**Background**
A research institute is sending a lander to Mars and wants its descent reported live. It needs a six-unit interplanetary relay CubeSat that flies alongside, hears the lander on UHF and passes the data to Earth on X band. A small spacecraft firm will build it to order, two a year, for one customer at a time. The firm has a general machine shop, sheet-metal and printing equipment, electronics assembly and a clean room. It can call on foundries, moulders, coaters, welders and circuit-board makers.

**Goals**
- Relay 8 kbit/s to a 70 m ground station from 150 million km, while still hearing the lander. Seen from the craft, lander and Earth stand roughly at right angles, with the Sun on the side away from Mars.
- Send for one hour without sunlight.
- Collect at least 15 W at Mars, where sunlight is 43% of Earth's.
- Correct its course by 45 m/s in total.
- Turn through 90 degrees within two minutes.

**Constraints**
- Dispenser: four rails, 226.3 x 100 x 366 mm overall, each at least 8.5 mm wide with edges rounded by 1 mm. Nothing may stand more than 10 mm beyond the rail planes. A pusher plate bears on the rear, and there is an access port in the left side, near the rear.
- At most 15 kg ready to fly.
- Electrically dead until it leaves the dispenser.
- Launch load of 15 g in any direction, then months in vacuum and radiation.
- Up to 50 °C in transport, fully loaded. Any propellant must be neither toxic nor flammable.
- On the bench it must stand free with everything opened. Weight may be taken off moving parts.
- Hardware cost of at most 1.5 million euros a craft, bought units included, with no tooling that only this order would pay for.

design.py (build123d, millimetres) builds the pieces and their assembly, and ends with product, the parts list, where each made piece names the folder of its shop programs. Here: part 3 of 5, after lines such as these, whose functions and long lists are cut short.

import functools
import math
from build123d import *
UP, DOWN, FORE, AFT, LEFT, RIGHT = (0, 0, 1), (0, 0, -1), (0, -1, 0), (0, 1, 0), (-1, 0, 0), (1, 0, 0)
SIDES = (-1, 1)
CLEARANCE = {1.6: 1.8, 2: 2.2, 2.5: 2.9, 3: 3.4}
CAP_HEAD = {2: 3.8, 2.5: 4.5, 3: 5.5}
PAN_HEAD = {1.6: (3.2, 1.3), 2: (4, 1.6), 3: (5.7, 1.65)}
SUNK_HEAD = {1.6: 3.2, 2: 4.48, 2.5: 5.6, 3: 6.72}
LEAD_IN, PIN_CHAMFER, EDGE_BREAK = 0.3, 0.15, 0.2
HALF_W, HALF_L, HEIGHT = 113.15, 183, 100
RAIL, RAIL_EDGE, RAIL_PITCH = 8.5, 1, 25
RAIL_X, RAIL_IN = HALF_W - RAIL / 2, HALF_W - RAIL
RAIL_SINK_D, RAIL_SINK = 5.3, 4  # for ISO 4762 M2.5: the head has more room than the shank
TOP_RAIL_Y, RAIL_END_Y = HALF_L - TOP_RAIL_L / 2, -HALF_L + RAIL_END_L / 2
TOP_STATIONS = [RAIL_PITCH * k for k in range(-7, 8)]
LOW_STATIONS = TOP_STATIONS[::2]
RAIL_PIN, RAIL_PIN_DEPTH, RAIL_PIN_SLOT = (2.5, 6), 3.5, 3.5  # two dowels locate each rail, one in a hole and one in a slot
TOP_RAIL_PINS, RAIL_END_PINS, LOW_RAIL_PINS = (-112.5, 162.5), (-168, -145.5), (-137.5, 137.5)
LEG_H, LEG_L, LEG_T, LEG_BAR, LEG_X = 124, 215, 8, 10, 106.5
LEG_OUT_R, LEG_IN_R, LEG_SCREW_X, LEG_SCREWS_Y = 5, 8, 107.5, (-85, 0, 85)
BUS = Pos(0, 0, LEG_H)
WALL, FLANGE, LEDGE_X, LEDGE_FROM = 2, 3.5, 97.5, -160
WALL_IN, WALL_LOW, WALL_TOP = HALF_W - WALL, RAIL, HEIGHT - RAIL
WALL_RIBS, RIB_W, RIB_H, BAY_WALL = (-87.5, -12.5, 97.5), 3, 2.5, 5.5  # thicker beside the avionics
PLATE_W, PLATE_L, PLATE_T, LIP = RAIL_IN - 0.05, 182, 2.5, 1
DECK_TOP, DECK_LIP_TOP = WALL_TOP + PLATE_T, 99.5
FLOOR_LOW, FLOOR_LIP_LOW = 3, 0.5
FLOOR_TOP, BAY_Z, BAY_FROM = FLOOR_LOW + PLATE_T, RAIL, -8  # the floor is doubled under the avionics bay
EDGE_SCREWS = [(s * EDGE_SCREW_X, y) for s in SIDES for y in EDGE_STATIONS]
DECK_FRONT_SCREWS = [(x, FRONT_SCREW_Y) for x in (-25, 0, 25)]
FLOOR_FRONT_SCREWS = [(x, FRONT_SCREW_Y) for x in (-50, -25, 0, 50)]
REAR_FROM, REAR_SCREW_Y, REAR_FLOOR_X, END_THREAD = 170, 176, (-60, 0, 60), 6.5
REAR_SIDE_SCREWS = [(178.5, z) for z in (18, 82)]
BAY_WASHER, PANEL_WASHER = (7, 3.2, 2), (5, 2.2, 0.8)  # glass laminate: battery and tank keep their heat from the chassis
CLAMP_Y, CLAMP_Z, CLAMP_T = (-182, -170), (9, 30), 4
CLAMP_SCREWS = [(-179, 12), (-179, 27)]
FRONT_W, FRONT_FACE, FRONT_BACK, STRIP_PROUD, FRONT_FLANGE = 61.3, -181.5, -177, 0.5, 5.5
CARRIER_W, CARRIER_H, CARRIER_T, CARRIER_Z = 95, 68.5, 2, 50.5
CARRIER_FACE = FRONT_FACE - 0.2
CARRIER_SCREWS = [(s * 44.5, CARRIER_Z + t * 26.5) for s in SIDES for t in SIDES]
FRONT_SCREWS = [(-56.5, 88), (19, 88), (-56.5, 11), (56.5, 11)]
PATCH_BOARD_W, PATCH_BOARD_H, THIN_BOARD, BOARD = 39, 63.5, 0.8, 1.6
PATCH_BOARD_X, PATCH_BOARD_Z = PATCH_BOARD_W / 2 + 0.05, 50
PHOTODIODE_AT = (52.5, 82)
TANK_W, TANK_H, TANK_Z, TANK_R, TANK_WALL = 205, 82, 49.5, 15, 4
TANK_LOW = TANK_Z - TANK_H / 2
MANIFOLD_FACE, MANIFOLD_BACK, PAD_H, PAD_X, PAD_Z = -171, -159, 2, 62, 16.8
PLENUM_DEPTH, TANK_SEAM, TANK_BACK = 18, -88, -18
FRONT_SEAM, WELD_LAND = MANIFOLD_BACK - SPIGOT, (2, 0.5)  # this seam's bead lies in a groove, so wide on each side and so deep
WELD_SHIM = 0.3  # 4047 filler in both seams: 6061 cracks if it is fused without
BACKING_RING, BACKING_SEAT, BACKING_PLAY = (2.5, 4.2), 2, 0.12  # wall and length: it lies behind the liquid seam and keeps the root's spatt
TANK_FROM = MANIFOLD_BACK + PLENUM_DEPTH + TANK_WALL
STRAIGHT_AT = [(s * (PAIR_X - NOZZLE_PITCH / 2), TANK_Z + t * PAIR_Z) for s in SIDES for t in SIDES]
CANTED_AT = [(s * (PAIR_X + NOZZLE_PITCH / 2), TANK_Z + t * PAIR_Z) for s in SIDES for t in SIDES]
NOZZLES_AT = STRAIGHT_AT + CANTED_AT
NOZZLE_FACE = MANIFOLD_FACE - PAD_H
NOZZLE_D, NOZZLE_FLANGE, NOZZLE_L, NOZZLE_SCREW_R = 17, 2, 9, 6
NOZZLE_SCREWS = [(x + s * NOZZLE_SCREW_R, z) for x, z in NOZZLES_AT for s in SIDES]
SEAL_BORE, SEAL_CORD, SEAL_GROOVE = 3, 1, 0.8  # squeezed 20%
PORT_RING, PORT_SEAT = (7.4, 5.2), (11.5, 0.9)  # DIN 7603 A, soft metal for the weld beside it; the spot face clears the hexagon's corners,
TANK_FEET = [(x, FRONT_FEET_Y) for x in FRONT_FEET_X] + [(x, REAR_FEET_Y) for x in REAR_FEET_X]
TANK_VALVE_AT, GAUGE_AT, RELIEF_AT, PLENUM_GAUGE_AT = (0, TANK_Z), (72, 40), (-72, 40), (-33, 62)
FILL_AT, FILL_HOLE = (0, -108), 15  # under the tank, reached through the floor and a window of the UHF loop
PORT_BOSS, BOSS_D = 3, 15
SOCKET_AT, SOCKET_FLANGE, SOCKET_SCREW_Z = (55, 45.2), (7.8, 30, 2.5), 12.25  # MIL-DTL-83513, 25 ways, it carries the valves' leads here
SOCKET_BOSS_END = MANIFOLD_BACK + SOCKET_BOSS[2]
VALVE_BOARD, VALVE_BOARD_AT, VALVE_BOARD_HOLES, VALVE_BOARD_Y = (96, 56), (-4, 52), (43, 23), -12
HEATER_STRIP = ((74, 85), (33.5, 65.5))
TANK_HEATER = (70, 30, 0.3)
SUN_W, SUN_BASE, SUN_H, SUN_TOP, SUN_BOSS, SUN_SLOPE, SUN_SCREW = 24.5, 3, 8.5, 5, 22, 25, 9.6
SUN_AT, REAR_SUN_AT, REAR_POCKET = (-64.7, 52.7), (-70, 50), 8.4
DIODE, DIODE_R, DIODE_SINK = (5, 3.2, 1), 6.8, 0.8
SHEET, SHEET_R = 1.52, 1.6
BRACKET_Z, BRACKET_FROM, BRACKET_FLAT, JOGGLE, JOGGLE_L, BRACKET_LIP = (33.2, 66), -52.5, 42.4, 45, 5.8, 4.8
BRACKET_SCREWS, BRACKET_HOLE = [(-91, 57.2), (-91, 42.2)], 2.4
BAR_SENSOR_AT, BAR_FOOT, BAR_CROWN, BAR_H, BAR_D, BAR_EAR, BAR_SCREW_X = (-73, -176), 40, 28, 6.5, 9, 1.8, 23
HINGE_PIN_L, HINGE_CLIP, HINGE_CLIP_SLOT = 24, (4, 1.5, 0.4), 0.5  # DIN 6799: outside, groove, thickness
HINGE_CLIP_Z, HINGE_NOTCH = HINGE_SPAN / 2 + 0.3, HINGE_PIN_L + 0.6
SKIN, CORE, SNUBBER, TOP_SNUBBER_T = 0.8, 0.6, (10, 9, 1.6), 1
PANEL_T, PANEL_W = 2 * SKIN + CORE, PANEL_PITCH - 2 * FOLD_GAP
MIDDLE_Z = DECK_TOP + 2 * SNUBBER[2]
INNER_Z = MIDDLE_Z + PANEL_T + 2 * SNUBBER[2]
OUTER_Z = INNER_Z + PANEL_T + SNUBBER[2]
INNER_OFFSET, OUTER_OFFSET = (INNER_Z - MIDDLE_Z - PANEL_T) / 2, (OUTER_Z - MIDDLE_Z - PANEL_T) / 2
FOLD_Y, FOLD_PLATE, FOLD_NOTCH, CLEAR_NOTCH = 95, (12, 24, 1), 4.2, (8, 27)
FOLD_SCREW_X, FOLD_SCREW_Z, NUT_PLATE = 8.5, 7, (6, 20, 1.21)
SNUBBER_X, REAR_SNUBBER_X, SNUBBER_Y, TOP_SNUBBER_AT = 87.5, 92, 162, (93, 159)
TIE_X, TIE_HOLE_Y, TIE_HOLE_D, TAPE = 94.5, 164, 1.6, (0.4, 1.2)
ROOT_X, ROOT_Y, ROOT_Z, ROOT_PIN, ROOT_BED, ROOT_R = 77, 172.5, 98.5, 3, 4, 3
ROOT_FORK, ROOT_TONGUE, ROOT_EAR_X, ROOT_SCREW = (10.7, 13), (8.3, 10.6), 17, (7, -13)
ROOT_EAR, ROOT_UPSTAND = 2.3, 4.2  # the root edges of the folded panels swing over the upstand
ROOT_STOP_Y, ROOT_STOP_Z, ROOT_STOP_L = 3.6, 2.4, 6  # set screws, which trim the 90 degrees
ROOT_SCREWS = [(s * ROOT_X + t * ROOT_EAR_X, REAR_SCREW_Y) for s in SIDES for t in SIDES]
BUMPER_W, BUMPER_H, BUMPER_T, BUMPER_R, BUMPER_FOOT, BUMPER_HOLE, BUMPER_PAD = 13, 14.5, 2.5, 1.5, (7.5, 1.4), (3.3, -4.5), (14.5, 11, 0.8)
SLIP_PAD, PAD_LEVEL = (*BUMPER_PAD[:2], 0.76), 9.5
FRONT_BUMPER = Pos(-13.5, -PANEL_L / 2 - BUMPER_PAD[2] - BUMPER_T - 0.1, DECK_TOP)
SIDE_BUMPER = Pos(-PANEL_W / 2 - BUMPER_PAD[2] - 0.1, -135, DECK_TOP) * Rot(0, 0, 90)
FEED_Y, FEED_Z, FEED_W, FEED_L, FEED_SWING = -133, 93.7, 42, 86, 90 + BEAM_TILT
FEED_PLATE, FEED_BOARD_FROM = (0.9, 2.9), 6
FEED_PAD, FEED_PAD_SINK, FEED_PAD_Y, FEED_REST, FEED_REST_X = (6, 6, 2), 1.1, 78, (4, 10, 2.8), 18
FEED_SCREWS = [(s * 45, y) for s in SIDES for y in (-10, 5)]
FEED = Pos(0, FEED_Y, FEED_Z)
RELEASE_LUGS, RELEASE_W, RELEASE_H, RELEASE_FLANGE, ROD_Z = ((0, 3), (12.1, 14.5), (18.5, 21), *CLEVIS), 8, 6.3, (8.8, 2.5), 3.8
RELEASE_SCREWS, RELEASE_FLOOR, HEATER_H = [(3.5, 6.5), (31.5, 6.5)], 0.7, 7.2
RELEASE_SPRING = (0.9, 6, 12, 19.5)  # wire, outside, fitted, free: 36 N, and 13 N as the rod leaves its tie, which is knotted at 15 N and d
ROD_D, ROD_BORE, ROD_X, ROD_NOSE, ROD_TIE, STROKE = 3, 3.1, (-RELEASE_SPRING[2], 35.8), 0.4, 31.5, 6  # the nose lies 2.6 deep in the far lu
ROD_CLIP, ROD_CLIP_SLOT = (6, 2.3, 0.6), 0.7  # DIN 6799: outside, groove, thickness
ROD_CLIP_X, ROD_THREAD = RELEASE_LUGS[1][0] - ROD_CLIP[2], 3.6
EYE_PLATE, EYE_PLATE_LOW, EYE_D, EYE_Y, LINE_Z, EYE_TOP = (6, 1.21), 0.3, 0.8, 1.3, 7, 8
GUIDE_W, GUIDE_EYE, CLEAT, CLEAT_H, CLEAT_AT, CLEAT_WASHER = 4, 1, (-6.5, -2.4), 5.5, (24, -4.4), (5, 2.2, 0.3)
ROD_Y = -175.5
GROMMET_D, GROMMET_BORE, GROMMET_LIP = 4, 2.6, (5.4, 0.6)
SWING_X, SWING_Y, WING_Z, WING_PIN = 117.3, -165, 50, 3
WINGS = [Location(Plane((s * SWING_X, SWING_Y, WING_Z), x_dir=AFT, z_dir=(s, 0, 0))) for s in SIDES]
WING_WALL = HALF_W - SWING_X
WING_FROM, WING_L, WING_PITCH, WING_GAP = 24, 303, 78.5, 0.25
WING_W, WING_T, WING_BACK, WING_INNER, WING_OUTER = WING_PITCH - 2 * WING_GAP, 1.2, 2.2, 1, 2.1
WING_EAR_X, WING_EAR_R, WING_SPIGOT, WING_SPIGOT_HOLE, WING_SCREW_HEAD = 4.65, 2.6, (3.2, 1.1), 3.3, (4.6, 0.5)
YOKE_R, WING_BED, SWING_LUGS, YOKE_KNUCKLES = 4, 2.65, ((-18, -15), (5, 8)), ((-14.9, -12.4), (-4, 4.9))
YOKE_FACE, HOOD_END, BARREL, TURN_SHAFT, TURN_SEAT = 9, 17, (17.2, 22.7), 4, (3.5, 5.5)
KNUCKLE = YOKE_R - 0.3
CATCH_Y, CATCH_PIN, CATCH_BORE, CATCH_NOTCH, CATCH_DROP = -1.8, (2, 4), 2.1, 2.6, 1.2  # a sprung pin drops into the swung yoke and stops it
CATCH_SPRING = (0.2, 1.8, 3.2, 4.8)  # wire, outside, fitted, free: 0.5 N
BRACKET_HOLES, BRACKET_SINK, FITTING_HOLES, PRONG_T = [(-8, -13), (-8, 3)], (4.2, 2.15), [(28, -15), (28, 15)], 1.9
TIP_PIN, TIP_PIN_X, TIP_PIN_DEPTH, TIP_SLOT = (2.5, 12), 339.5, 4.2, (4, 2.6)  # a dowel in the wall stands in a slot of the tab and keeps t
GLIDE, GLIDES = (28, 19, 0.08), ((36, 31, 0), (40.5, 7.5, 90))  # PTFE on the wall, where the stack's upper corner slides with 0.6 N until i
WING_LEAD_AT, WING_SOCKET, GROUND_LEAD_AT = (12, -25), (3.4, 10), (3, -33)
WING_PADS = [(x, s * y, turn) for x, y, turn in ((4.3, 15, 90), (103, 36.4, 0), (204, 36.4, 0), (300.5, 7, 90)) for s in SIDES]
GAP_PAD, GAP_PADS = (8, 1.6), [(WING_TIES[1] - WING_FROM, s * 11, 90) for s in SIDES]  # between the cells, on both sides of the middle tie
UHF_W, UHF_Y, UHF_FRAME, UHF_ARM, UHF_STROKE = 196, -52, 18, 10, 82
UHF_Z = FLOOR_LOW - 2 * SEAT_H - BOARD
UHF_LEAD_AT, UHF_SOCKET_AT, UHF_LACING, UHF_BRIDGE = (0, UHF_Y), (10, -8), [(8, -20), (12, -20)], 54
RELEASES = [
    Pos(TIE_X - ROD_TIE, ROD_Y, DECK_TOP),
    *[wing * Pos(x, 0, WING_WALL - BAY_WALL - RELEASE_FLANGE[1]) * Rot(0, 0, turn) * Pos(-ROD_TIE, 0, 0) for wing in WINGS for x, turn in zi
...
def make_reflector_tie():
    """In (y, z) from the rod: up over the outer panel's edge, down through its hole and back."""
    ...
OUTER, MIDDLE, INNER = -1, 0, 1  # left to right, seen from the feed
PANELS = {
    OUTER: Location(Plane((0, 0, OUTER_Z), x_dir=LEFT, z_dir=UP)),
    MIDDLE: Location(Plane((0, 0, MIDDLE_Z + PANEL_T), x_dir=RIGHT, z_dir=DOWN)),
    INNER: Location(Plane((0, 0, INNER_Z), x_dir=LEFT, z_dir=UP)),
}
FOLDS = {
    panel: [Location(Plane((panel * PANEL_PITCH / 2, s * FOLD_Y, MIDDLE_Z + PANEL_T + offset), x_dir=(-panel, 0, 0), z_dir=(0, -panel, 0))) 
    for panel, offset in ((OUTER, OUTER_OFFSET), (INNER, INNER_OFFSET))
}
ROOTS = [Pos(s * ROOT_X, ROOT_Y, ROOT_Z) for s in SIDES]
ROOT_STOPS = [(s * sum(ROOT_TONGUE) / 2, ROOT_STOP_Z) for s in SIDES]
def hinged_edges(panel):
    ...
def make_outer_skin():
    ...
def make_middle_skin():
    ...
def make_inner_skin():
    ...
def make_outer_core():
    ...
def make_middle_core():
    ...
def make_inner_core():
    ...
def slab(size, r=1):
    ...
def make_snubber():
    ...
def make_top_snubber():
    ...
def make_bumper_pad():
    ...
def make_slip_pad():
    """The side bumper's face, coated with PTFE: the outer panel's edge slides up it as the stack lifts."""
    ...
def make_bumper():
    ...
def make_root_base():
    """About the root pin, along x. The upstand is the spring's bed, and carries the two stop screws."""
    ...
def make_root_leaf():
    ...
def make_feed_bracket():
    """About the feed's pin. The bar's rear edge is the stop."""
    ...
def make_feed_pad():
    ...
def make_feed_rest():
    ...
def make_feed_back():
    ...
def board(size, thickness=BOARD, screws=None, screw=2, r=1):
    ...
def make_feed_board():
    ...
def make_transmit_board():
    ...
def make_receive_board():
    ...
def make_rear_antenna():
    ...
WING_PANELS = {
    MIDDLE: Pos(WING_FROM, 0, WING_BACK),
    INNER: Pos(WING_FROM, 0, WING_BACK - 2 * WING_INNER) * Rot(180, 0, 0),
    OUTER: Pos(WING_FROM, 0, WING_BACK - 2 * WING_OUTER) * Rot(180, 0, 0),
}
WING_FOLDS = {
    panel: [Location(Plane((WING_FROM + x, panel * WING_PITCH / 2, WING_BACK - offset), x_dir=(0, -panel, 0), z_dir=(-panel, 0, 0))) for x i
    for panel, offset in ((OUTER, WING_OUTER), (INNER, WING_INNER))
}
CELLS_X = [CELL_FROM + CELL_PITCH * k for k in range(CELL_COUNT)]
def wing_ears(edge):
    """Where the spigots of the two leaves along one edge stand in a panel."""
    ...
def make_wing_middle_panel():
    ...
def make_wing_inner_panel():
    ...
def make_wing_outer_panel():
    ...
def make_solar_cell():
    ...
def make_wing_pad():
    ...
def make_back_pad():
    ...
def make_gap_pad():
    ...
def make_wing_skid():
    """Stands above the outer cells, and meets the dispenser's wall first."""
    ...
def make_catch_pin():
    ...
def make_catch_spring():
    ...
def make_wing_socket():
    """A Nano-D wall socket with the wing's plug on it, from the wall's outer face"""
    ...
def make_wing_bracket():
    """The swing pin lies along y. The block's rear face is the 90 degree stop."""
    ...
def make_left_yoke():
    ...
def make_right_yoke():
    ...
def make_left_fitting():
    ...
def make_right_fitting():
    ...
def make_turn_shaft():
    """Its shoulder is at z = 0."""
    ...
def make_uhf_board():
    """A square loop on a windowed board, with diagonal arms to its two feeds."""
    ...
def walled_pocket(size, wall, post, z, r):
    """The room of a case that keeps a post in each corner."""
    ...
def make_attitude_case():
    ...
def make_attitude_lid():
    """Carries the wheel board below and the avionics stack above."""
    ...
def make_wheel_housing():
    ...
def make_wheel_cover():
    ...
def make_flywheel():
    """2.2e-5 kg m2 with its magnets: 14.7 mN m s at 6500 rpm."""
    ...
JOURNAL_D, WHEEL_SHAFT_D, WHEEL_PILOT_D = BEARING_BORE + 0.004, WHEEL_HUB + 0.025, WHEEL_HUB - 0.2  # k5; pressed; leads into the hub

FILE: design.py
def make_wheel_shaft():
    """The flywheel is pressed on up to the collar."""
    journal, seat, pilot, collar = JOURNAL_D / 2, WHEEL_SHAFT_D / 2, WHEEL_PILOT_D / 2, WHEEL_COLLAR[0] / 2
    low, high, (under, over) = BEARING_Z[0], BEARING_Z[1] + BEARING_W, FLYWHEEL_WEB
    with BuildPart() as shaft:
        turned([(0, low), (journal - LEAD_IN, low), (journal, low + LEAD_IN), (journal, low + BEARING_W), (seat, low + BEARING_W), (seat, under - WHEEL_COLLAR[1]),
                (collar, under - WHEEL_COLLAR[1]), (collar, under), (seat, under), (seat, over), (pilot, over + LEAD_IN), (pilot, BEARING_Z[1]),
                (journal, BEARING_Z[1]), (journal, high - LEAD_IN), (journal - LEAD_IN, high), (0, high)])
    return shaft.part


def ring(outside, bore, z):
    with BuildPart() as piece:
        bosses([(0, 0, z[0])], UP, outside, z[1] - z[0])
        holes([(0, 0, z[1])], UP, bore, z[1] - z[0])
    return piece.part


def make_stator():
    return ring(STATOR_D, MOTOR_BORE, STATOR_Z)


def make_rotor():
    return ring(ROTOR_D - 0.04, ROTOR_BORE, ROTOR_Z)


def make_inner_ring():
    return ring(4.3, BEARING_BORE, (0, BEARING_W))


def make_outer_ring():
    return ring(BEARING_D, 4.6, (0, BEARING_W))


def make_wave_washer():
    return ring(BEARING_D - 0.1, 5.2, (0, WAVE_T))


def make_tracker_camera():
    with BuildPart() as camera:
        block(span(0, TRACKER_W), TRACKER_Y, span(0, TRACKER_W), 2, "y")
        bosses([(0, TRACKER_Y[1], 0)], AFT, LENS_D, 10)
        holes([(0, y, -TRACKER_W / 2) for _, y in TRACKER_SCREWS], DOWN, 2.5, 6)
    return camera.part


def make_baffle():
    with BuildPart() as baffle:
        bosses([(0, 0, 0)], UP, BAFFLE_D, BAFFLE_L)
        for d, depth in (*BAFFLE_STEPS, (LENS_D + 0.1, BAFFLE_L)):
            holes([(0, 0, BAFFLE_L)], UP, d, depth)
    return baffle.part


def make_wheel_board():
    return board(WHEEL_BOARD, screws=WHEEL_BOARD_HOLES)


# ---------------------------------------------------------------- avionics, radio and battery


def make_power_board():
    return board(STACK_BOARD, screws=STACK_HOLES, screw=3)


def make_computer_board():
    return board(STACK_BOARD, screws=STACK_HOLES, screw=3)


def make_valve_board():
    return board(VALVE_BOARD, screws=VALVE_BOARD_HOLES)


LINK_LEAD_AT = (SWING_Y + WING_LEAD_AT[0] - LINK_BOARD_AT[0], WING_Z - WING_LEAD_AT[1] - LINK_BOARD_AT[1])


def make_interface_board():
    with BuildPart() as laminate:
        add(board(LINK_BOARD, screws=LINK_BOARD_HOLES))
        pocket(span(LINK_LEAD_AT[0], WING_SOCKET[0] + 4), span(LINK_LEAD_AT[1], WING_SOCKET[1] + 2), (0, BOARD), 2)
    return laminate.part


def make_spacer():
    return ring(SPACER[0], CLEARANCE[3], (0, SPACER[1]))


def tray_board_size(size):
    return size[0] - 2 * TRAY_POST - 1, size[1] - 2 * TRAY_WALL - 1


def tray_board_holes(size):
    return tuple(side / 2 - 4.5 for side in tray_board_size(size))


def tray(size, stand_off=TRAY_BOSS):
    """One shielded slice; its leads leave by the notch toward +y. A board stands off its floor; an amplifier lies flat on it, to lose its heat."""
    posts = corners(*tray_board_holes(size))
    with BuildPart() as frame:
        block(span(0, size[0]), span(0, size[1]), (0, size[2]), 3)
        walled_pocket(size, TRAY_WALL, TRAY_POST, (TRAY_FLOOR + TRAY_BOSS - stand_off, size[2]), 3.3)
        pocket(span(0, TRAY_NOTCH), (size[1] / 2 - TRAY_WALL, size[1] / 2), (TRAY_FLOOR + TRAY_BOSS + BOARD, size[2]))
        for x, y in posts if stand_off else ():
            block((x - math.copysign(3, x), math.copysign(size[0] / 2 - TRAY_POST + 1, x)), (y - math.copysign(3, y), math.copysign(size[1] / 2 - 1, y)), (TRAY_FLOOR, TRAY_FLOOR + TRAY_BOSS))
        tapped(at_z(TRAY_FLOOR + TRAY_BOSS, posts), UP, 2, TRAY_FLOOR + TRAY_BOSS, through=True)
        holes(at_z(size[2], stack_screws(size, (0, 0))), UP, CLEARANCE[3], size[2])
    return frame.part


def tray_lid(size):
    with BuildPart() as lid:
        block(span(0, size[0]), span(0, size[1]), (0, TRAY_LID), 3)
        holes(at_z(TRAY_LID, stack_screws(size, (0, 0))), UP, CLEARANCE[3], TRAY_LID)
    return lid.part


def tray_board(size):
    return board(tray_board_size(size), screws=tray_board_holes(size), r=3.5)


def make_radiator_plate():
    """Takes up the radio's heat during a relay and leads it into the floor."""
    with BuildPart() as plate:
        block(span(0, SPREADER[0]), span(0, SPREADER[1]), (0, SPREADER[2]), 3)
        middle = (-SPREADER_AT[0], -SPREADER_AT[1])
        tapped(at_z(SPREADER[2], shifted(stack_screws(RADIO, RADIO_AT) + stack_screws(AMPLIFIER, AMPLIFIER_AT), middle)), UP, 3, 6.5)
        tapped(at_z(0, shifted(SPREADER_SCREWS, middle)), DOWN, 3, 7.5)
    return plate.part


def make_radio_frame():
    return tray(RADIO)


def make_radio_lid():
    return tray_lid(RADIO)


def make_radio_power_board():
    return tray_board(RADIO)


def make_radio_digital_board():
    return tray_board(RADIO)


def make_radio_exciter_board():
    return tray_board(RADIO)


def make_radio_rf_board():
    return tray_board(RADIO)


def make_radio_uhf_board():
    return tray_board(RADIO)


def make_amplifier_case():
    return tray(AMPLIFIER, stand_off=0)


def make_amplifier_lid():
    return tray_lid(AMPLIFIER)


def make_amplifier():
    """An X-band module on its carrier plate; its sockets look toward +y."""
    length = tray_board_size(AMPLIFIER)[1] - 2
    with BuildPart() as module:
        add(tray_board(AMPLIFIER))
        block(span(0, TRAY_NOTCH - 2), span(0, length), (BOARD, 8), 1.5)
    return module.part


def make_battery_cradle():
    with BuildPart() as cradle:
        block(span(0, CRADLE[0]), span(0, CRADLE[1]), (0, CRADLE[2]))
        fillet(cradle.edges().filter_by(Axis.Y).group_by(Axis.Z)[-1], 8)
        holes([(x, CRADLE[1] / 2, z) for x in BATTERY_COLUMNS for z in BATTERY_ROWS], AFT, CELL_D + 0.3, CRADLE[1])
        tapped([(s * CRADLE_SCREW_X, 0, 0) for s in SIDES], DOWN, 3, 5.5)
    return cradle.part


def bus_bar(rows):
    """A tab across one or two rows of cells, with a solder lug at its end."""
    with BuildPart() as bar:
        block((BATTERY_COLUMNS[0] - 11, BATTERY_COLUMNS[-1] + 4), (-BUS_BAR[1] / 2, (rows - 1) * BATTERY_PITCH + BUS_BAR[1] / 2), (0, BUS_BAR[0]), 2)
        holes([(BATTERY_COLUMNS[0] - 8, 0, BUS_BAR[0])], UP, 2, BUS_BAR[0])
    return bar.part


def make_end_bar():
    return bus_bar(1)


def make_link_bar():
    return bus_bar(2)


def make_cell():
    with BuildPart() as cell:
        bosses([(0, 0, 0)], UP, CELL_D, CELL_L - 1.2)
        bosses([(0, 0, 0)], UP, 6.6, CELL_L)
    return cell.part


def make_camera_mount():
    with BuildPart() as mount:
        block(span(0, CAMERA_W), span(0, CAMERA_W), (-CAMERA_MOUNT_H, 0), 2)
        holes([(0, 0, 0)], UP, CAMERA_LENS + 0.1, CAMERA_MOUNT_H)
        holes([(s * CAMERA_SCREW, s * CAMERA_SCREW, 0) for s in SIDES], UP, CLEARANCE[2], CAMERA_MOUNT_H)
    return mount.part


def make_camera():
    with BuildPart() as camera:
        block(span(0, CAMERA_W), span(0, CAMERA_W), (-CAMERA_H, 0), 1)
        bosses([(0, 0, 0)], UP, CAMERA_LENS, CAMERA_MOUNT_H + 2)
        holes([(s * CAMERA_SCREW, s * CAMERA_SCREW, 0) for s in SIDES], UP, 2, 5)
    return camera.part


SWITCH_BODY, SWITCH_THREAD_L = 12, PLATE_L - REAR_FROM - 2


def wall_switch(thread, tip, head=0):
    """Screwed into a wall from inside; its plunger or pin stands out."""
    with BuildPart() as switch:
        with BuildSketch():
            RegularPolygon(4, 6, major_radius=False)
        extrude(amount=-SWITCH_BODY)
        bosses([(0, 0, 0)], UP, 5, thread)
        bosses([(0, 0, 0)], UP, 2.5, tip)
        if head:
            bosses([(0, 0, tip)], DOWN, head, 1.5)
    return switch.part


def make_separation_switch():
    """The dispenser's pusher plate holds it open."""
    return wall_switch(SWITCH_THREAD_L, HALF_L + PLUNGER_TRAVEL - REAR_FROM)


def make_safety_jack():
    """Its pin keeps the battery off until it is pulled, once the craft is in its dispenser."""
    return wall_switch(BAY_WALL, BAY_WALL + JACK_PIN, head=3.8)


def make_wing_plug():
    """A Nano-D pair with its ribbed shell: on the ground, the battery is charged here, and the computer is loaded and read."""
    with BuildPart() as plug:
        block((0, 5), (0, 5), (0, 19), 0.6)
        for k in range(3):
            pocket(span(1.2 + 1.3 * k, 0.5), (0, 0.4), (2, 17))
    return plug.part


# ---------------------------------------------------------------- standard parts


def hex_socket(z, across_flats, depth):
    with BuildSketch(Plane.XY.offset(z)) as socket:
        RegularPolygon(across_flats / 2, 6, major_radius=False)
    extrude(socket.sketch, -depth, mode=Mode.SUBTRACT)


def cross_recess(z, size, depth):
    for x, y in ((size, size / 4), (size / 4, size)):
        pocket(span(0, x), span(0, y), (z - depth, z))


@functools.cache
def cap_screw(size, length):
    """ISO 4762"""
    r = CAP_HEAD[size] / 2
    with BuildPart() as screw:
        turned([(0, -length), (size / 2, -length), (size / 2, 0), (r, 0), (r, 0.9 * size), (r - 0.1 * size, size), (0, size)])
        hex_socket(size, size - 0.5, 0.55 * size)
    return screw.part


@functools.cache
def sunk_screw(size, length):
    """ISO 10642; ISO 7046 in M1.6"""
    r = SUNK_HEAD[size] / 2
    with BuildPart() as screw:
        turned([(0, -length), (size / 2, -length), (size / 2, size / 2 - r), (r, 0), (0, 0)])
        hex_socket(0, 0.65 * size, 0.45 * size) if size > 1.6 else cross_recess(0, size, 0.5)
    return screw.part


@functools.cache
def pan_screw(size, length, head=None):
    """ISO 7045; ISO 7380 in M3"""
    d, high = head or PAN_HEAD[size]
    with BuildPart() as screw:
        turned([(0, -length), (size / 2, -length), (size / 2, 0), (d / 2, 0), (d / 2, 0.45 * high), (0.3 * d, high), (0, high)])
        cross_recess(high, size, 0.55 * high) if size < 3 else hex_socket(high, 2, 1)
    return screw.part


def set_screw(size, length):
    """ISO 4026"""
    with BuildPart() as screw:
        turned([(0, -length), (0.38 * size, -length), (size / 2, 0.12 * size - length), (size / 2, 0), (0, 0)])
        hex_socket(0, 0.45 * size, 0.75 * size)
    return screw.part


@functools.cache
def dowel(d, length):
    """ISO 2338"""
    r, end = d / 2, d / 10
    with BuildPart() as pin:
        turned([(0, 0), (r - end, 0), (r, end), (r, length - end), (r - end, length), (0, length)])
    return pin.part


def e_clip(outside, groove, thickness):
    """DIN 6799"""
    with BuildPart() as clip:
        add(ring(outside, groove, (0, thickness)))
        pocket((0, outside), span(0, 0.85 * groove), (0, thickness))
    return clip.part


def make_grommet(wall):
    """From the wall's inner face, with a lip on each side."""
    with BuildPart() as grommet:
        add(ring(GROMMET_D, GROMMET_BORE, (0, wall)))
        for z in ((-GROMMET_LIP[1], 0), (wall, wall + GROMMET_LIP[1])):
            add(ring(GROMMET_LIP[0], GROMMET_BORE, z))
    return grommet.part


def washer(outside, bore, thickness):
    return ring(outside, bore, (0, thickness))


def make_port_seal():
    return ring(*PORT_RING, (-PORT_SEAT[1], 0))


def make_nozzle_seal():
    with BuildPart() as seal:
        Torus((SEAL_BORE + SEAL_CORD) / 2, SEAL_CORD / 2)
    return seal.part


# ---------------------------------------------------------------- where the pieces stand on the bus

FLIP = Rot(180, 0, 0)
ON_FRONT, ON_REAR = Rot(90, 0, 0), Rot(-90, 0, 180)  # a piece's z looks forward or aft, its y up
ALONG_X = Rot(0, 90, 0)
LOWER_RAILS = [Pos(s * RAIL_X, 0, RAIL) * Rot(0, 180, 90 - s * 90) for s in SIDES]
CARRIER = Pos(0, CARRIER_FACE + CARRIER_T, CARRIER_Z) * ON_FRONT
PATCH_BOARDS = [Pos(s * PATCH_BOARD_X, CARRIER_FACE, PATCH_BOARD_Z) * ON_FRONT for s in SIDES]
REAR_ANTENNA = Pos(REAR_BOARD_AT[0], PLATE_L - 1.5, REAR_BOARD_AT[1]) * ON_REAR
BRACKET = Pos(BRACKET_FROM, MANIFOLD_FACE, BRACKET_Z[0]) * ON_FRONT
SUN_SENSORS = [Pos(SUN_AT[0], MANIFOLD_FACE - SHEET, SUN_AT[1]) * ON_FRONT, Pos(REAR_SUN_AT[0], PLATE_L - REAR_POCKET, REAR_SUN_AT[1]) * ON_REAR]
BAR_SENSOR = Pos(*BAR_SENSOR_AT, DECK_TOP)
DIODES = [sensor * facet for sensor in SUN_SENSORS for facet in SUN_FACETS]
SOCKET = Pos(SOCKET_AT[0], MANIFOLD_FACE, SOCKET_AT[1]) * ON_FRONT
STRAIGHT_NOZZLES = [Pos(x, NOZZLE_FACE, z) * ON_FRONT for x, z in STRAIGHT_AT]
CANTED_NOZZLES = [Pos(x, NOZZLE_FACE, z) * ON_FRONT * Rot(0, 0, 180 * (z > TANK_Z)) for x, z in CANTED_AT]
VALVES = facing(at_y(MANIFOLD_BACK, NOZZLES_AT), AFT) + facing(at_y(TANK_FROM - TANK_WALL, [TANK_VALVE_AT]), FORE)
GAUGES = facing(at_y(TANK_BACK + PORT_BOSS, [GAUGE_AT]), AFT) + facing(at_y(MANIFOLD_FACE, [PLENUM_GAUGE_AT]), FORE)
FILL = facing(at_z(TANK_LOW, [FILL_AT]), DOWN)
RELIEF = facing(at_y(TANK_BACK + PORT_BOSS, [RELIEF_AT]), AFT)

FEEDTHROUGH = facing(at_y(SOCKET_BOSS_END, [SOCKET_AT]), AFT)
PHOTODIODE = Pos(PHOTODIODE_AT[0], FRONT_FACE, PHOTODIODE_AT[1] - 2) * ON_FRONT
VALVE_CARD = Pos(VALVE_BOARD_AT[0], VALVE_BOARD_Y, VALVE_BOARD_AT[1]) * ON_REAR
LINK_CARD = Location(Plane((LINK_BOARD_X, *LINK_BOARD_AT), x_dir=AFT, z_dir=RIGHT))
WHEEL_CARD = ADCS * Pos(*WHEEL_BOARD_AT, ADCS_H - LID_BOSS) * FLIP
POWER_CARD = ADCS * Pos(0, 0, ADCS_H + ADCS_LID + STACK_BOSS)
COMPUTER_CARD = POWER_CARD * Pos(0, 0, BOARD + SPACER[1])
SLICES = [Pos(*RADIO_AT, RADIO_Z + k * RADIO[2]) for k in range(RADIO_SLICES + 1)]
AMPLIFIERS = [Pos(*AMPLIFIER_AT, RADIO_Z + k * AMPLIFIER[2]) * Rot(0, 0, 180) for k in range(3)]
IN_TRAY = Pos(0, 0, TRAY_FLOOR + TRAY_BOSS)
BATTERY = Pos(*BATTERY_AT, BATTERY_Z)
PROTECTION = BATTERY * Pos(PROTECTOR_X, CRADLES_Y[1], CRADLE[2])
UHF = Pos(0, UHF_Y, UHF_Z)
FEED_CARD = FEED * Pos(0, (FEED_L + FEED_BOARD_FROM) / 2, FEED_PLATE[0]) * FLIP
FEED_HINGE = FEED * Location(Plane((0, 0, 0), x_dir=AFT, z_dir=RIGHT))
ROOT_COILS = [root * ALONG_X for root in ROOTS]
SWING_COILS = [wing * Pos(0, (YOKE_KNUCKLES[0][1] + YOKE_KNUCKLES[1][0]) / 2, 0) * ON_FRONT for wing in WINGS]
TURN_COILS = [wing * Location(Plane(((YOKE_FACE + HOOD_END) / 2, 0, 0), x_dir=(0, -s, 0), z_dir=RIGHT)) for s, wing in zip(SIDES, WINGS)]
RODS = [release * Pos(0, 0, ROD_Z) * ALONG_X for release in RELEASES]
EYE_PLATES = [rod * Pos(0, 0, ROD_X[0] - EYE_PLATE[1]) for rod in RODS]
CATCHES = [wing * Pos(-KNUCKLE - CATCH_PIN[1], CATCH_Y, 0) * ALONG_X for wing in WINGS]
WING_HINGE_PLACES = {panel: [wing * fold for wing in WINGS for fold in WING_FOLDS[panel]] for panel in (OUTER, INNER)}
HINGES = FOLDS[OUTER] + FOLDS[INNER] + WING_HINGE_PLACES[OUTER] + WING_HINGE_PLACES[INNER] + [FEED_HINGE]
CLIP_SEATS = HINGES[:-1] + [FEED_HINGE * Rot(0, 0, -90)]  # a clip opens toward x
# The faces that a fold leaf's screws pass: on the middle panel and on the folded one, outer hinges first
LEAF_FACES = [fold * side * Pos(FOLD_SCREW_X, offset, 0) * Rot(-90, 0, 0) for panel, offset in ((OUTER, OUTER_OFFSET), (INNER, INNER_OFFSET)) for side in (Location(), FLIP) for fold in FOLDS[panel]]
# A column of snubbers at each corner of the stack, so that the tie clamps the panels and doesn't bend them: on the deck and under the middle panel at the front corners only, then on the middle panel, under and on the inner one at all four
FRONT_CORNERS, REAR_CORNERS = [(s * SNUBBER_X, -SNUBBER_Y) for s in SIDES], [(s * REAR_SNUBBER_X, SNUBBER_Y) for s in SIDES]
SNUBBERS = (
    [Pos(x, y, z) for z in (DECK_TOP, MIDDLE_Z - SNUBBER[2]) for x, y in FRONT_CORNERS]
    + [Pos(x, y, z) for z in (MIDDLE_Z + PANEL_T, INNER_Z - SNUBBER[2], INNER_Z + PANEL_T) for x, y in FRONT_CORNERS + REAR_CORNERS]
)
TOP_SNUBBERS = [Pos(s * TOP_SNUBBER_AT[0], s * TOP_SNUBBER_AT[1], OUTER_Z + PANEL_T) for s in SIDES]
# A wing's leaf screws, from the back of the panels: the middle one's outer and inner edge, then the inner and the outer panel
WING_SCREWS = [wing * WING_PANELS[panel] * Pos(*at) * FLIP for wing in WINGS for panel in (MIDDLE, INNER, OUTER) for edge in hinged_edges(panel) for at in wing_ears(edge)]
FLOOR_TAPES, DECK_TAPE_X, DECK_TAPE = (-68, 82), -83, (9, 8, 0.2)


def skins(panel):
    """A panel's back and front skin: one artwork, so that the sandwich stays flat."""
    return [PANELS[panel] * Pos(0, 0, SKIN) * (Rot(0, 180, 0) if panel == MIDDLE else FLIP), PANELS[panel] * Pos(0, 0, SKIN + CORE)]


def on(places, points):
    return [place * Pos(*p) for place in places for p in points]


def wing_pads(z, pads=WING_PADS):
    return [wing * Pos(WING_FROM + x, y, z) * Rot(0, 0, turn) for wing in WINGS for x, y, turn in pads]


def fit(piece, places):
    return [BUS * place * piece for place in places]


if __name__ == "__main__":
    assembly = Compound(children=[
        BUS * make_floor(),  # Floor-1
        BUS * make_left_wall(),  # Left wall-1
        BUS * make_right_wall(),  # Right wall-1
        BUS * make_deck(),  # Deck-1
        BUS * make_rear_panel(),  # Rear panel-1
        BUS * make_front_panel(),  # Front panel-1
        *fit(make_top_rail(), [Pos(s * RAIL_X, TOP_RAIL_Y, WALL_TOP) for s in SIDES]),  # Top rail
        *fit(make_rail_end(), [Pos(s * RAIL_X, RAIL_END_Y, WALL_TOP) for s in SIDES]),  # Rail end
        *fit(make_lower_rail(), LOWER_RAILS),  # Lower rail
        *fit(dowel(*RAIL_PIN), [Pos(s * RAIL_X, y, z - RAIL_PIN[1] / 2) for s in SIDES for z, pins in ((WALL_TOP, TOP_RAIL_PINS + RAIL_END_PINS), (WALL_LOW, LOW_RAIL_PINS)) for y in pins]),  # Rail pin
        *fit(make_leg(), [Pos(s * LEG_X, 0, 0) * Rot(0, 0, 90 - s * 90) for s in SIDES]),  # Leg
        *fit(cap_screw(2.5, 8), facing([(s * RAIL_X, y, HEIGHT - RAIL_SINK) for s in SIDES for y in TOP_STATIONS], UP)),  # Top rail screw
        *fit(cap_screw(2.5, 8), facing([(s * RAIL_X, y, RAIL_SINK) for s in SIDES for y in LOW_STATIONS], DOWN)),  # Lower rail screw
        *fit(cap_screw(3, 16), facing([(s * LEG_SCREW_X, y, -LEG_BAR) for s in SIDES for y in LEG_SCREWS_Y], DOWN)),  # Leg screw
        *fit(sunk_screw(2.5, 6), facing(at_z(DECK_TOP, EDGE_SCREWS), UP)),  # Deck screw
        *fit(sunk_screw(2.5, 8), facing(at_z(FLOOR_LOW, EDGE_SCREWS + [(x, REAR_SCREW_Y) for x in REAR_FLOOR_X]), DOWN)),  # Floor screw
        *fit(cap_screw(2.5, 6), facing(at_z(DECK_TOP, DECK_FRONT_SCREWS), UP) + facing(at_z(FLOOR_LOW, FLOOR_FRONT_SCREWS), DOWN)),  # Front edge screw
        *fit(sunk_screw(2.5, 14), [place for s in SIDES for place in facing(at_x(s * HALF_W, REAR_SIDE_SCREWS), (s, 0, 0))]),  # Rear panel screw
        *fit(sunk_screw(2, 16), facing(at_y(FRONT_FACE - STRIP_PROUD, FRONT_SCREWS), FORE)),  # Front panel screw
        *fit(washer(*PANEL_WASHER), facing(at_y(MANIFOLD_FACE, FRONT_SCREWS), FORE)),  # Panel washer
        *fit(washer(*BAY_WASHER), facing(at_z(FLOOR_TOP, TANK_FEET) + at_z(BAY_Z, CRADLE_SCREWS), UP)),  # Floor washer
        BUS * Pos(HALF_W, 0, 0) * make_harness_clamp(),  # Harness clamp-1
        *fit(cap_screw(2, 8), facing(at_x(HALF_W + CLAMP_T, CLAMP_SCREWS), RIGHT)),  # Clamp screw
        BUS * Pos(HALF_W, -PLATE_L - 0.3, 35) * make_wing_plug(),  # Wing plug-1
        *fit(slab((10, PLATE_T, 0.2), 0), [Pos(x, -PLATE_L, FLOOR_LOW + PLATE_T / 2) * ON_FRONT for x in FLOOR_TAPES]),  # Harness tape
        BUS * Pos(DECK_TAPE_X, -PLATE_L, DECK_TOP - DECK_TAPE[1] / 2) * ON_FRONT * slab(DECK_TAPE, 0),  # Deck tape-1
        BUS * Pos(RAIL_X, 2 - HALF_L, 42) * ON_FRONT * slab((8, 20, 0.2), 0),  # Wall tape-1
        # Antennas on the end faces
        BUS * CARRIER * make_antenna_carrier(),  # Antenna carrier-1
        *fit(sunk_screw(2, 5), facing(at_y(CARRIER_FACE, CARRIER_SCREWS), FORE)),  # Carrier screw
        BUS * PATCH_BOARDS[0] * make_transmit_board(),  # Transmit antenna-1
        BUS * PATCH_BOARDS[1] * make_receive_board(),  # Receive antenna-1
        BUS * REAR_ANTENNA * make_rear_antenna(),  # Rear antenna-1
        # Propulsion
        BUS * make_manifold(),  # Manifold-1
        BUS * make_tank_front(),  # Tank front-1
        BUS * make_tank_rear(),  # Tank rear-1
        *fit(make_weld_shim(), [Pos(0, y, TANK_Z) * ON_FRONT for y in (FRONT_SEAM + WELD_SHIM, TANK_SEAM)]),  # Weld shim
        BUS * Pos(0, TANK_SEAM + BACKING_SEAT, TANK_Z) * ON_FRONT * make_backing_ring(),  # Backing ring-1
        BUS * make_propellant(),  # Propellant-1
        *fit(sunk_screw(3, 10), facing(at_z(FLOOR_LOW, TANK_FEET), DOWN)),  # Tank screw
        *fit(make_straight_nozzle(), STRAIGHT_NOZZLES),  # Straight nozzle
        *fit(make_canted_nozzle(), CANTED_NOZZLES),  # Canted nozzle
        *fit(make_nozzle_seal(), facing(at_y(NOZZLE_FACE + SEAL_GROOVE / 2, NOZZLES_AT), FORE)),  # Nozzle seal
        *fit(pan_screw(1.6, 5), facing(at_y(NOZZLE_FACE - NOZZLE_FLANGE, NOZZLE_SCREWS), FORE)),  # Nozzle screw
        *fit(make_valve(), VALVES),  # Valve
        *fit(make_port_fitting(), FILL),  # Fill valve
        *fit(make_port_fitting(), GAUGES),  # Pressure sensor
        *fit(make_port_fitting(), RELIEF),  # Relief valve
        *fit(make_feedthrough(), FEEDTHROUGH),  # Feedthrough
        *fit(make_port_seal(), VALVES + FILL + GAUGES + RELIEF + FEEDTHROUGH),  # Port seal
        BUS * SOCKET * make_socket(),  # Valve socket-1
        *fit(cap_screw(2, 6), on([SOCKET], [(0, s * SOCKET_SCREW_Z, SOCKET_FLANGE[2]) for s in SIDES])),  # Socket screw
        BUS * Pos(sum(HEATER_STRIP[0]) / 2, MANIFOLD_FACE, TANK_Z) * ON_FRONT * slab((HEATER_STRIP[0][1] - HEATER_STRIP[0][0], HEATER_STRIP[1][1] - HEATER_STRIP[1][0], 0.3), 0),  # Plenum heater-1
        BUS * Pos(VALVE_BOARD_AT[0], TANK_BACK, VALVE_BOARD_AT[1]) * ON_REAR * slab(TANK_HEATER, 0),  # Tank heater-1
        BUS * VALVE_CARD * make_valve_board(),  # Valve board-1
        *fit(pan_screw(2, 5), on([VALVE_CARD], at_z(BOARD, corners(*VALVE_BOARD_HOLES)))),  # Valve board screw
        # Sun sensors and cameras
        BUS * BRACKET * make_sensor_bracket(),  # Sensor bracket-1
        *fit(pan_screw(2, 6), facing(at_y(MANIFOLD_FACE - SHEET, BRACKET_SCREWS), FORE)),  # Sensor bracket screw
        *fit(make_sun_sensor(), SUN_SENSORS),  # Sun sensor
        *fit(pan_screw(2, 8), on(SUN_SENSORS[:1], at_z(SUN_BASE, corners(SUN_SCREW, SUN_SCREW)))),  # Front sensor screw
        *fit(pan_screw(2, 6), on(SUN_SENSORS[1:], at_z(SUN_BASE, corners(SUN_SCREW, SUN_SCREW)))),  # Rear sensor screw
        *fit(slab(DIODE, 0.3), on(DIODES, [(0, 0, -DIODE_SINK)])),  # Photodiode
        BUS * BAR_SENSOR * make_bar_sensor(),  # Deck sun sensor-1
        *fit(slab(DIODE, 0.3), on([BAR_SENSOR * facet for facet in BAR_FACETS], [(0, 0, -DIODE_SINK)])),  # Deck photodiode
        *fit(pan_screw(2, 4), on([BAR_SENSOR], [(s * BAR_SCREW_X, 0, BAR_EAR) for s in SIDES])),  # Deck sensor screw
        BUS * PHOTODIODE * slab((5, 9, 0.8), 0.5),  # Light sensor-1
        BUS * PHOTODIODE * Pos(0, 0, 0.8) * slab((2.8, 3, 0.6), 0),  # Light sensor die-1
        *fit(make_camera_mount(), CAMERAS),  # Camera mount
        *fit(make_camera(), on(CAMERAS[:1], [(0, 0, -CAMERA_MOUNT_H)])),  # Wide camera
        *fit(make_camera(), on(CAMERAS[1:], [(0, 0, -CAMERA_MOUNT_H)])),  # Narrow camera
        *fit(sunk_screw(2, 16), on(CAMERAS, [(s * CAMERA_SCREW, s * CAMERA_SCREW, PLATE_T) for s in SIDES])),  # Camera screw
        *fit(make_separation_switch(), facing(at_y(REAR_FROM, SWITCHES_AT), AFT)),  # Separation switch
        *fit(make_safety_jack(), facing(at_x(BAY_WALL - HALF_W, [JACK_AT]), LEFT)),  # Safety jack
        # Attitude unit
        BUS * ADCS * make_attitude_case(),  # Attitude case-1
        BUS * ADCS * Pos(0, 0, ADCS_H) * make_attitude_lid(),  # Attitude lid-1
        *fit(sunk_screw(2.5, 8), on([ADCS], at_z(ADCS_H + ADCS_LID, corners(ADCS_SCREW, ADCS_SCREW)))),  # Attitude lid screw
        *fit(sunk_screw(3, 12), facing(at_z(FLOOR_LOW, BAY_SCREWS), DOWN)),  # Bay screw
        *fit(make_wheel_housing(), [ADCS * wheel for wheel in WHEELS]),  # Wheel housing
        *fit(make_wheel_cover(), [ADCS * wheel for wheel in WHEELS]),  # Wheel cover
        *fit(make_flywheel(), [ADCS * wheel for wheel in WHEELS]),  # Flywheel
        *fit(make_wheel_shaft(), [ADCS * wheel for wheel in WHEELS]),  # Wheel shaft
        *fit(make_stator(), [ADCS * wheel for wheel in WHEELS]),  # Wheel stator
        *fit(make_rotor(), [ADCS * wheel for wheel in WHEELS]),  # Wheel rotor
        *fit(make_inner_ring(), on([ADCS * wheel for wheel in WHEELS], [(0, 0, z) for z in BEARING_Z])),  # Bearing inner ring
        *fit(make_outer_ring(), on([ADCS * wheel for wheel in WHEELS], [(0, 0, z) for z in BEARING_Z])),  # Bearing outer ring
        *fit(make_wave_washer(), on([ADCS * wheel for wheel in WHEELS], [(0, 0, BEARING_Z[1] + BEARING_W)])),  # Wave washer
        *fit(sunk_screw(2, 8), on([ADCS * wheel for wheel in WHEELS], WHEEL_COVER_SCREWS)),  # Wheel cover screw
        *fit(sunk_screw(2, 10), on([ADCS * wheel * Pos(0, 0, ADCS_WALL) for wheel in WHEELS], WHEEL_MOUNTS)),  # Wheel screw
        BUS * ADCS * Pos(TRACKER_X, 0, TRACKER_Z) * make_tracker_camera(),  # Star camera-1
        BUS * ADCS * Pos(TRACKER_X, TRACKER_Y[1], TRACKER_Z) * ON_REAR * make_baffle(),  # Baffle-1
        *fit(sunk_screw(2.5, 14), [ADCS * place for place in facing(at_z(0, TRACKER_SCREWS), DOWN)]),  # Star camera screw
        BUS * WHEEL_CARD * make_wheel_board(),  # Wheel board-1
        *fit(pan_screw(2, 5), on([WHEEL_CARD], at_z(BOARD, corners(*WHEEL_BOARD_HOLES)))),  # Wheel board screw
        # Avionics, radio and battery
        BUS * POWER_CARD * make_power_board(),  # Power board-1
        BUS * COMPUTER_CARD * make_computer_board(),  # Computer board-1
        *fit(make_spacer(), on([POWER_CARD], at_z(BOARD, corners(*STACK_HOLES)))),  # Spacer
        *fit(cap_screw(3, 20), on([COMPUTER_CARD], at_z(BOARD, corners(*STACK_HOLES)))),  # Stack screw
        BUS * LINK_CARD * make_interface_board(),  # Interface board-1
        *fit(pan_screw(2, 4), on([LINK_CARD], at_z(BOARD, corners(*LINK_BOARD_HOLES)))),  # Interface board screw
        BUS * Pos(*SPREADER_AT, BAY_Z) * make_radiator_plate(),  # Radiator plate-1
        *fit(make_radio_frame(), SLICES[:-1]),  # Radio frame
        BUS * SLICES[-1] * make_radio_lid(),  # Radio lid-1
        BUS * SLICES[0] * IN_TRAY * make_radio_power_board(),  # Radio power board-1
        BUS * SLICES[1] * IN_TRAY * make_radio_digital_board(),  # Radio digital board-1
        BUS * SLICES[2] * IN_TRAY * make_radio_exciter_board(),  # Radio exciter board-1
        BUS * SLICES[3] * IN_TRAY * make_radio_rf_board(),  # Radio RF board-1
        BUS * SLICES[4] * IN_TRAY * make_radio_uhf_board(),  # Radio UHF board-1
        *fit(pan_screw(2, 5), on([place * IN_TRAY for place in SLICES[:-1]], at_z(BOARD, corners(*tray_board_holes(RADIO))))),  # Radio board screw
        *fit(cap_screw(3, 65), on(SLICES[-1:], at_z(TRAY_LID, stack_screws(RADIO, (0, 0))))),  # Radio screw
        *fit(make_amplifier_case(), AMPLIFIERS[:-1]),  # Amplifier case
        BUS * AMPLIFIERS[-1] * make_amplifier_lid(),  # Amplifier lid-1
        BUS * AMPLIFIERS[0] * IN_TRAY * make_amplifier(),  # Power amplifier-1
        BUS * AMPLIFIERS[1] * IN_TRAY * make_amplifier(),  # Low-noise amplifier-1
        *fit(pan_screw(2, 5), on([place * IN_TRAY for place in AMPLIFIERS[:-1]], at_z(BOARD, corners(*tray_board_holes(AMPLIFIER))))),  # Module screw
        *fit(cap_screw(3, 40), on(AMPLIFIERS[-1:], at_z(TRAY_LID, stack_screws(AMPLIFIER, (0, 0))))),  # Amplifier screw
        *fit(make_battery_cradle(), on([BATTERY], [(0, y, 0) for y in CRADLES_Y])),  # Battery cradle
        *fit(make_cell(), [BATTERY * Pos(x, CELL_L * (row == 1), z) * (ON_FRONT if row == 1 else ON_REAR) for row, z in enumerate(BATTERY_ROWS) for x in BATTERY_COLUMNS]),  # Cell

        *fit(make_end_bar(), [BATTERY * Pos(0, y, z) * ON_FRONT for y, z in ((0, BATTERY_ROWS[0]), (CELL_L + BUS_BAR[0], BATTERY_ROWS[2]))]),  # End bar
        *fit(make_link_bar(), [BATTERY * Pos(0, y, z) * ON_FRONT for y, z in ((0, BATTERY_ROWS[1]), (CELL_L + BUS_BAR[0], BATTERY_ROWS[0]))]),  # Link bar
        BUS * BATTERY * Pos(0, CRADLES_Y[0], CRADLE[2]) * slab((60, 16, 0.3), 0),  # Battery heater-1
        *fit(slab(BAR_COVER), [BATTERY * Pos(0, y, BATTERY_ROWS[1]) * turn for y, turn in ((-BUS_BAR[0], ON_FRONT), (CELL_L + BUS_BAR[0], ON_REAR))]),  # Bar cover
        BUS * PROTECTION * slab(PROTECTOR),  # Battery protector-1
        BUS * PROTECTION * Pos(*CHARGE_DIODE_AT, PROTECTOR[2]) * slab(CHARGE_DIODE, 0.3),  # Charge diode-1
        # Releases: reflector, tip and middle of the left wing, the same of the right wing, UHF front and rear
        *fit(make_release_block(), RELEASES),  # Release block
        *fit(make_burn_heater(), RELEASES),  # Burn heater
        *fit(make_release_rod(), RODS),  # Release rod
        *fit(e_clip(*ROD_CLIP), on(RODS, [(0, 0, ROD_CLIP_X)])),  # Rod clip
        *fit(make_rod_buffer(), on(RODS, [(0, 0, RELEASE_LUGS[0][1])])),  # Rod buffer
        *fit(make_eye_plate(), EYE_PLATES),  # Eye plate
        *fit(pan_screw(1.6, 4), [plate * FLIP for plate in EYE_PLATES]),  # Rod screw
        *fit(washer(*CLEAT_WASHER), on(RELEASES, at_z(CLEAT_H, [CLEAT_AT]))),  # Cleat washer
        *fit(pan_screw(2, 5), on(RELEASES, at_z(CLEAT_H + CLEAT_WASHER[2], [CLEAT_AT]))),  # Cleat screw
        *fit(make_release_spring(), on(RODS, [(0, 0, -RELEASE_SPRING[2])])),  # Release spring
        *fit(sunk_screw(2, 5), [place * FLIP for place in on(RELEASES[:1], at_z(-PLATE_T, RELEASE_SCREWS))] + on(UHF_RELEASES, at_z(RELEASE_FLANGE[1] + PLATE_T, RELEASE_SCREWS))),  # Release screw
        *fit(sunk_screw(2, 8), on(sum(WING_RELEASES, []), at_z(RELEASE_FLANGE[1] + BAY_WALL, RELEASE_SCREWS))),  # Wing release screw
        BUS * Location(Plane((TIE_X, ROD_Y, DECK_TOP + ROD_Z), x_dir=AFT, z_dir=RIGHT)) * make_reflector_tie(),  # Reflector tie-1
        *fit(make_wing_tie(), [release * Location(Plane((ROD_TIE, 0, ROD_Z), x_dir=AFT, z_dir=RIGHT)) for release in sum(WING_RELEASES, [])]),  # Wing tie
        *fit(make_uhf_tie(), [release * Location(Plane((ROD_TIE, 0, ROD_Z), x_dir=AFT, z_dir=RIGHT)) for release in UHF_RELEASES]),  # UHF tie
        # Hinge pins and springs: reflector outer and inner folds, wing outer and inner folds, feed
        *fit(make_hinge_pin(), HINGES),  # Hinge pin
        *fit(e_clip(*HINGE_CLIP), on(CLIP_SEATS, [(0, 0, s * HINGE_CLIP_Z - HINGE_CLIP[2] / 2) for s in SIDES])),  # Hinge clip
        *fit(make_fold_spring(), HINGES),  # Fold spring
        *fit(make_fold_arbor(), HINGES),  # Fold arbor
        # Reflector
        *fit(make_middle_skin(), skins(MIDDLE)),  # Middle skin
        *fit(make_inner_skin(), skins(INNER)),  # Inner skin
        *fit(make_outer_skin(), skins(OUTER)),  # Outer skin
        BUS * PANELS[MIDDLE] * Pos(0, 0, SKIN) * make_middle_core(),  # Middle core-1
        BUS * PANELS[INNER] * Pos(0, 0, SKIN) * make_inner_core(),  # Inner core-1
        BUS * PANELS[OUTER] * Pos(0, 0, SKIN) * make_outer_core(),  # Outer core-1
        *fit(make_outer_fork(), FOLDS[OUTER]),  # Outer fork
        *fit(make_outer_tongue(), [fold * FLIP for fold in FOLDS[OUTER]]),  # Outer tongue
        *fit(make_inner_fork(), FOLDS[INNER]),  # Inner fork
        *fit(make_inner_tongue(), [fold * FLIP for fold in FOLDS[INNER]]),  # Inner tongue
        *fit(make_nut_plate(), on(LEAF_FACES, [(0, 0, -NUT_PLATE[2])])),  # Nut plate
        *fit(sunk_screw(1.6, 4.5), on(LEAF_FACES, [(0, s * FOLD_SCREW_Z, PANEL_T + FOLD_PLATE[2]) for s in SIDES])),  # Leaf screw
        *fit(make_snubber(), SNUBBERS),  # Snubber
        *fit(make_top_snubber(), TOP_SNUBBERS),  # Top snubber
        *fit(make_root_base(), ROOTS),  # Root base
        *fit(make_root_leaf(), ROOTS),  # Root leaf
        *fit(dowel(ROOT_PIN, 26), on(ROOT_COILS, [(0, 0, -13)])),  # Root pin
        *fit(make_root_spring(), ROOT_COILS),  # Root spring
        *fit(make_root_arbor(), ROOT_COILS),  # Root arbor
        *fit(set_screw(2, ROOT_STOP_L), [root * place for root in ROOTS for place in facing(at_y(ROOT_STOP_Y + ROOT_STOP_L, ROOT_STOPS), AFT)]),  # Root stop screw
        *fit(pan_screw(2, 5), on(ROOTS, [(s * ROOT_SCREW[0], ROOT_SCREW[1], MIDDLE_Z + PANEL_T - ROOT_Z) for s in SIDES])),  # Root leaf screw
        *fit(cap_screw(2.5, 8), facing(at_z(DECK_TOP + ROOT_EAR, ROOT_SCREWS), UP)),  # Root base screw
        *fit(make_bumper(), [FRONT_BUMPER, SIDE_BUMPER]),  # Bumper
        BUS * FRONT_BUMPER * Pos(0, BUMPER_T + BUMPER_PAD[2], PAD_LEVEL) * ON_FRONT * make_bumper_pad(),  # Bumper pad-1
        BUS * SIDE_BUMPER * Pos(0, 0, PAD_LEVEL) * ON_FRONT * make_slip_pad(),  # Slip pad-1
        *fit(pan_screw(2, 4), on([FRONT_BUMPER, SIDE_BUMPER], [(s * BUMPER_HOLE[0], BUMPER_HOLE[1], BUMPER_FOOT[1]) for s in SIDES])),  # Bumper screw
        # Feed
        BUS * FEED * make_feed_bracket(),  # Feed bracket-1
        BUS * FEED * make_feed_back(),  # Feed back-1
        BUS * FEED_CARD * make_feed_board(),  # Feed board-1
        BUS * FEED * Pos(0, FEED_PAD_Y, FEED_PLATE[1] - FEED_PAD_SINK) * make_feed_pad(),  # Feed pad-1
        *fit(make_feed_rest(), [Pos(s * FEED_REST_X, FEED_Y + FEED_PAD_Y, TANK_LOW + TANK_H) for s in SIDES]),  # Feed rest
        *fit(sunk_screw(2.5, 5), on([FEED], at_z(FEED_PLATE[1], FEED_SCREWS))),  # Feed screw
        # Wings, left then right
        *fit(make_wing_bracket(), WINGS),  # Wing bracket
        *fit(cap_screw(2, 8), on(WINGS, at_z(YOKE_R - BRACKET_SINK[1], BRACKET_HOLES))),  # Wing bracket screw
        *fit(dowel(WING_PIN, 26), [wing * Pos(0, SWING_LUGS[1][1], 0) * ON_FRONT for wing in WINGS]),  # Swing pin
        *fit(make_wing_spring(), SWING_COILS + TURN_COILS),  # Wing spring
        *fit(make_swing_arbor(), SWING_COILS),  # Swing arbor
        *fit(make_catch_pin(), CATCHES),  # Catch pin
        *fit(make_catch_spring(), on(CATCHES, [(0, 0, -CATCH_SPRING[2])])),  # Catch spring
        BUS * WINGS[0] * make_left_yoke(),  # Left yoke-1
        BUS * WINGS[1] * make_right_yoke(),  # Right yoke-1
        *fit(make_turn_shaft(), [wing * Pos(YOKE_FACE, 0, 0) * ALONG_X for wing in WINGS]),  # Turn shaft
        BUS * WINGS[0] * make_left_fitting(),  # Left fitting-1
        BUS * WINGS[1] * make_right_fitting(),  # Right fitting-1
        *fit(pan_screw(2, 3, (4, 0.6)), on(WINGS, at_z(WING_BACK + WING_T, FITTING_HOLES))),  # Fitting screw
        *fit(make_wing_middle_panel(), [wing * WING_PANELS[MIDDLE] for wing in WINGS]),  # Wing middle panel
        *fit(make_wing_inner_panel(), [wing * WING_PANELS[INNER] for wing in WINGS]),  # Wing inner panel
        *fit(make_wing_outer_panel(), [wing * WING_PANELS[OUTER] for wing in WINGS]),  # Wing outer panel
        *fit(make_solar_cell(), on([wing * WING_PANELS[panel] for wing in WINGS for panel in (MIDDLE, INNER, OUTER)], [(x, 0, WING_T) for x in CELLS_X])),  # Solar cell
        *fit(make_wing_outer_fork(), WING_HINGE_PLACES[OUTER]),  # Wing outer fork
        *fit(make_wing_outer_tongue(), [fold * FLIP for fold in WING_HINGE_PLACES[OUTER]]),  # Wing outer tongue
        *fit(make_wing_inner_fork(), WING_HINGE_PLACES[INNER]),  # Wing inner fork
        *fit(make_wing_inner_tongue(), [fold * FLIP for fold in WING_HINGE_PLACES[INNER]]),  # Wing inner tongue
        *fit(pan_screw(1.6, 2, WING_SCREW_HEAD), WING_SCREWS),  # Wing leaf screw
        *fit(make_back_pad(), wing_pads(WING_BACK - 2 * WING_INNER, WING_PADS[2:] + GAP_PADS)),  # Back pad
        *fit(make_wing_pad(), wing_pads(WING_BACK - 2 * WING_OUTER)),  # Wing pad
        *fit(make_wing_pad(), wing_pads(WING_WALL)),  # Wall pad
        *fit(make_gap_pad(), wing_pads(WING_BACK - 2 * WING_OUTER, GAP_PADS) + wing_pads(WING_WALL, GAP_PADS)),  # Gap pad
        *fit(dowel(*TIP_PIN), on(WINGS, [(TIP_PIN_X, 0, WING_WALL - TIP_PIN_DEPTH)])),  # Tip pin
        *fit(slab(GLIDE, 0), [wing * Pos(x, s * y, WING_WALL) * Rot(0, 0, turn) for s, wing in zip(SIDES, WINGS) for x, y, turn in GLIDES]),  # Glide tape
        *fit(make_wing_skid(), wing_pads(WING_BACK + WING_T, WING_PADS[2:6])),  # Wing skid
        *fit(make_wing_socket(), on(WINGS, [(*WING_LEAD_AT, WING_WALL)])),  # Wing socket
        *fit(make_grommet(WALL), on(WINGS[1:], [(*GROUND_LEAD_AT, WING_WALL - WALL)])),  # Wing grommet
        # UHF loop
        BUS * UHF * make_uhf_board(),  # UHF loop-1
        BUS * Pos(*UHF_LEAD_AT, FLOOR_LOW) * make_grommet(PLATE_T),  # Floor grommet-1
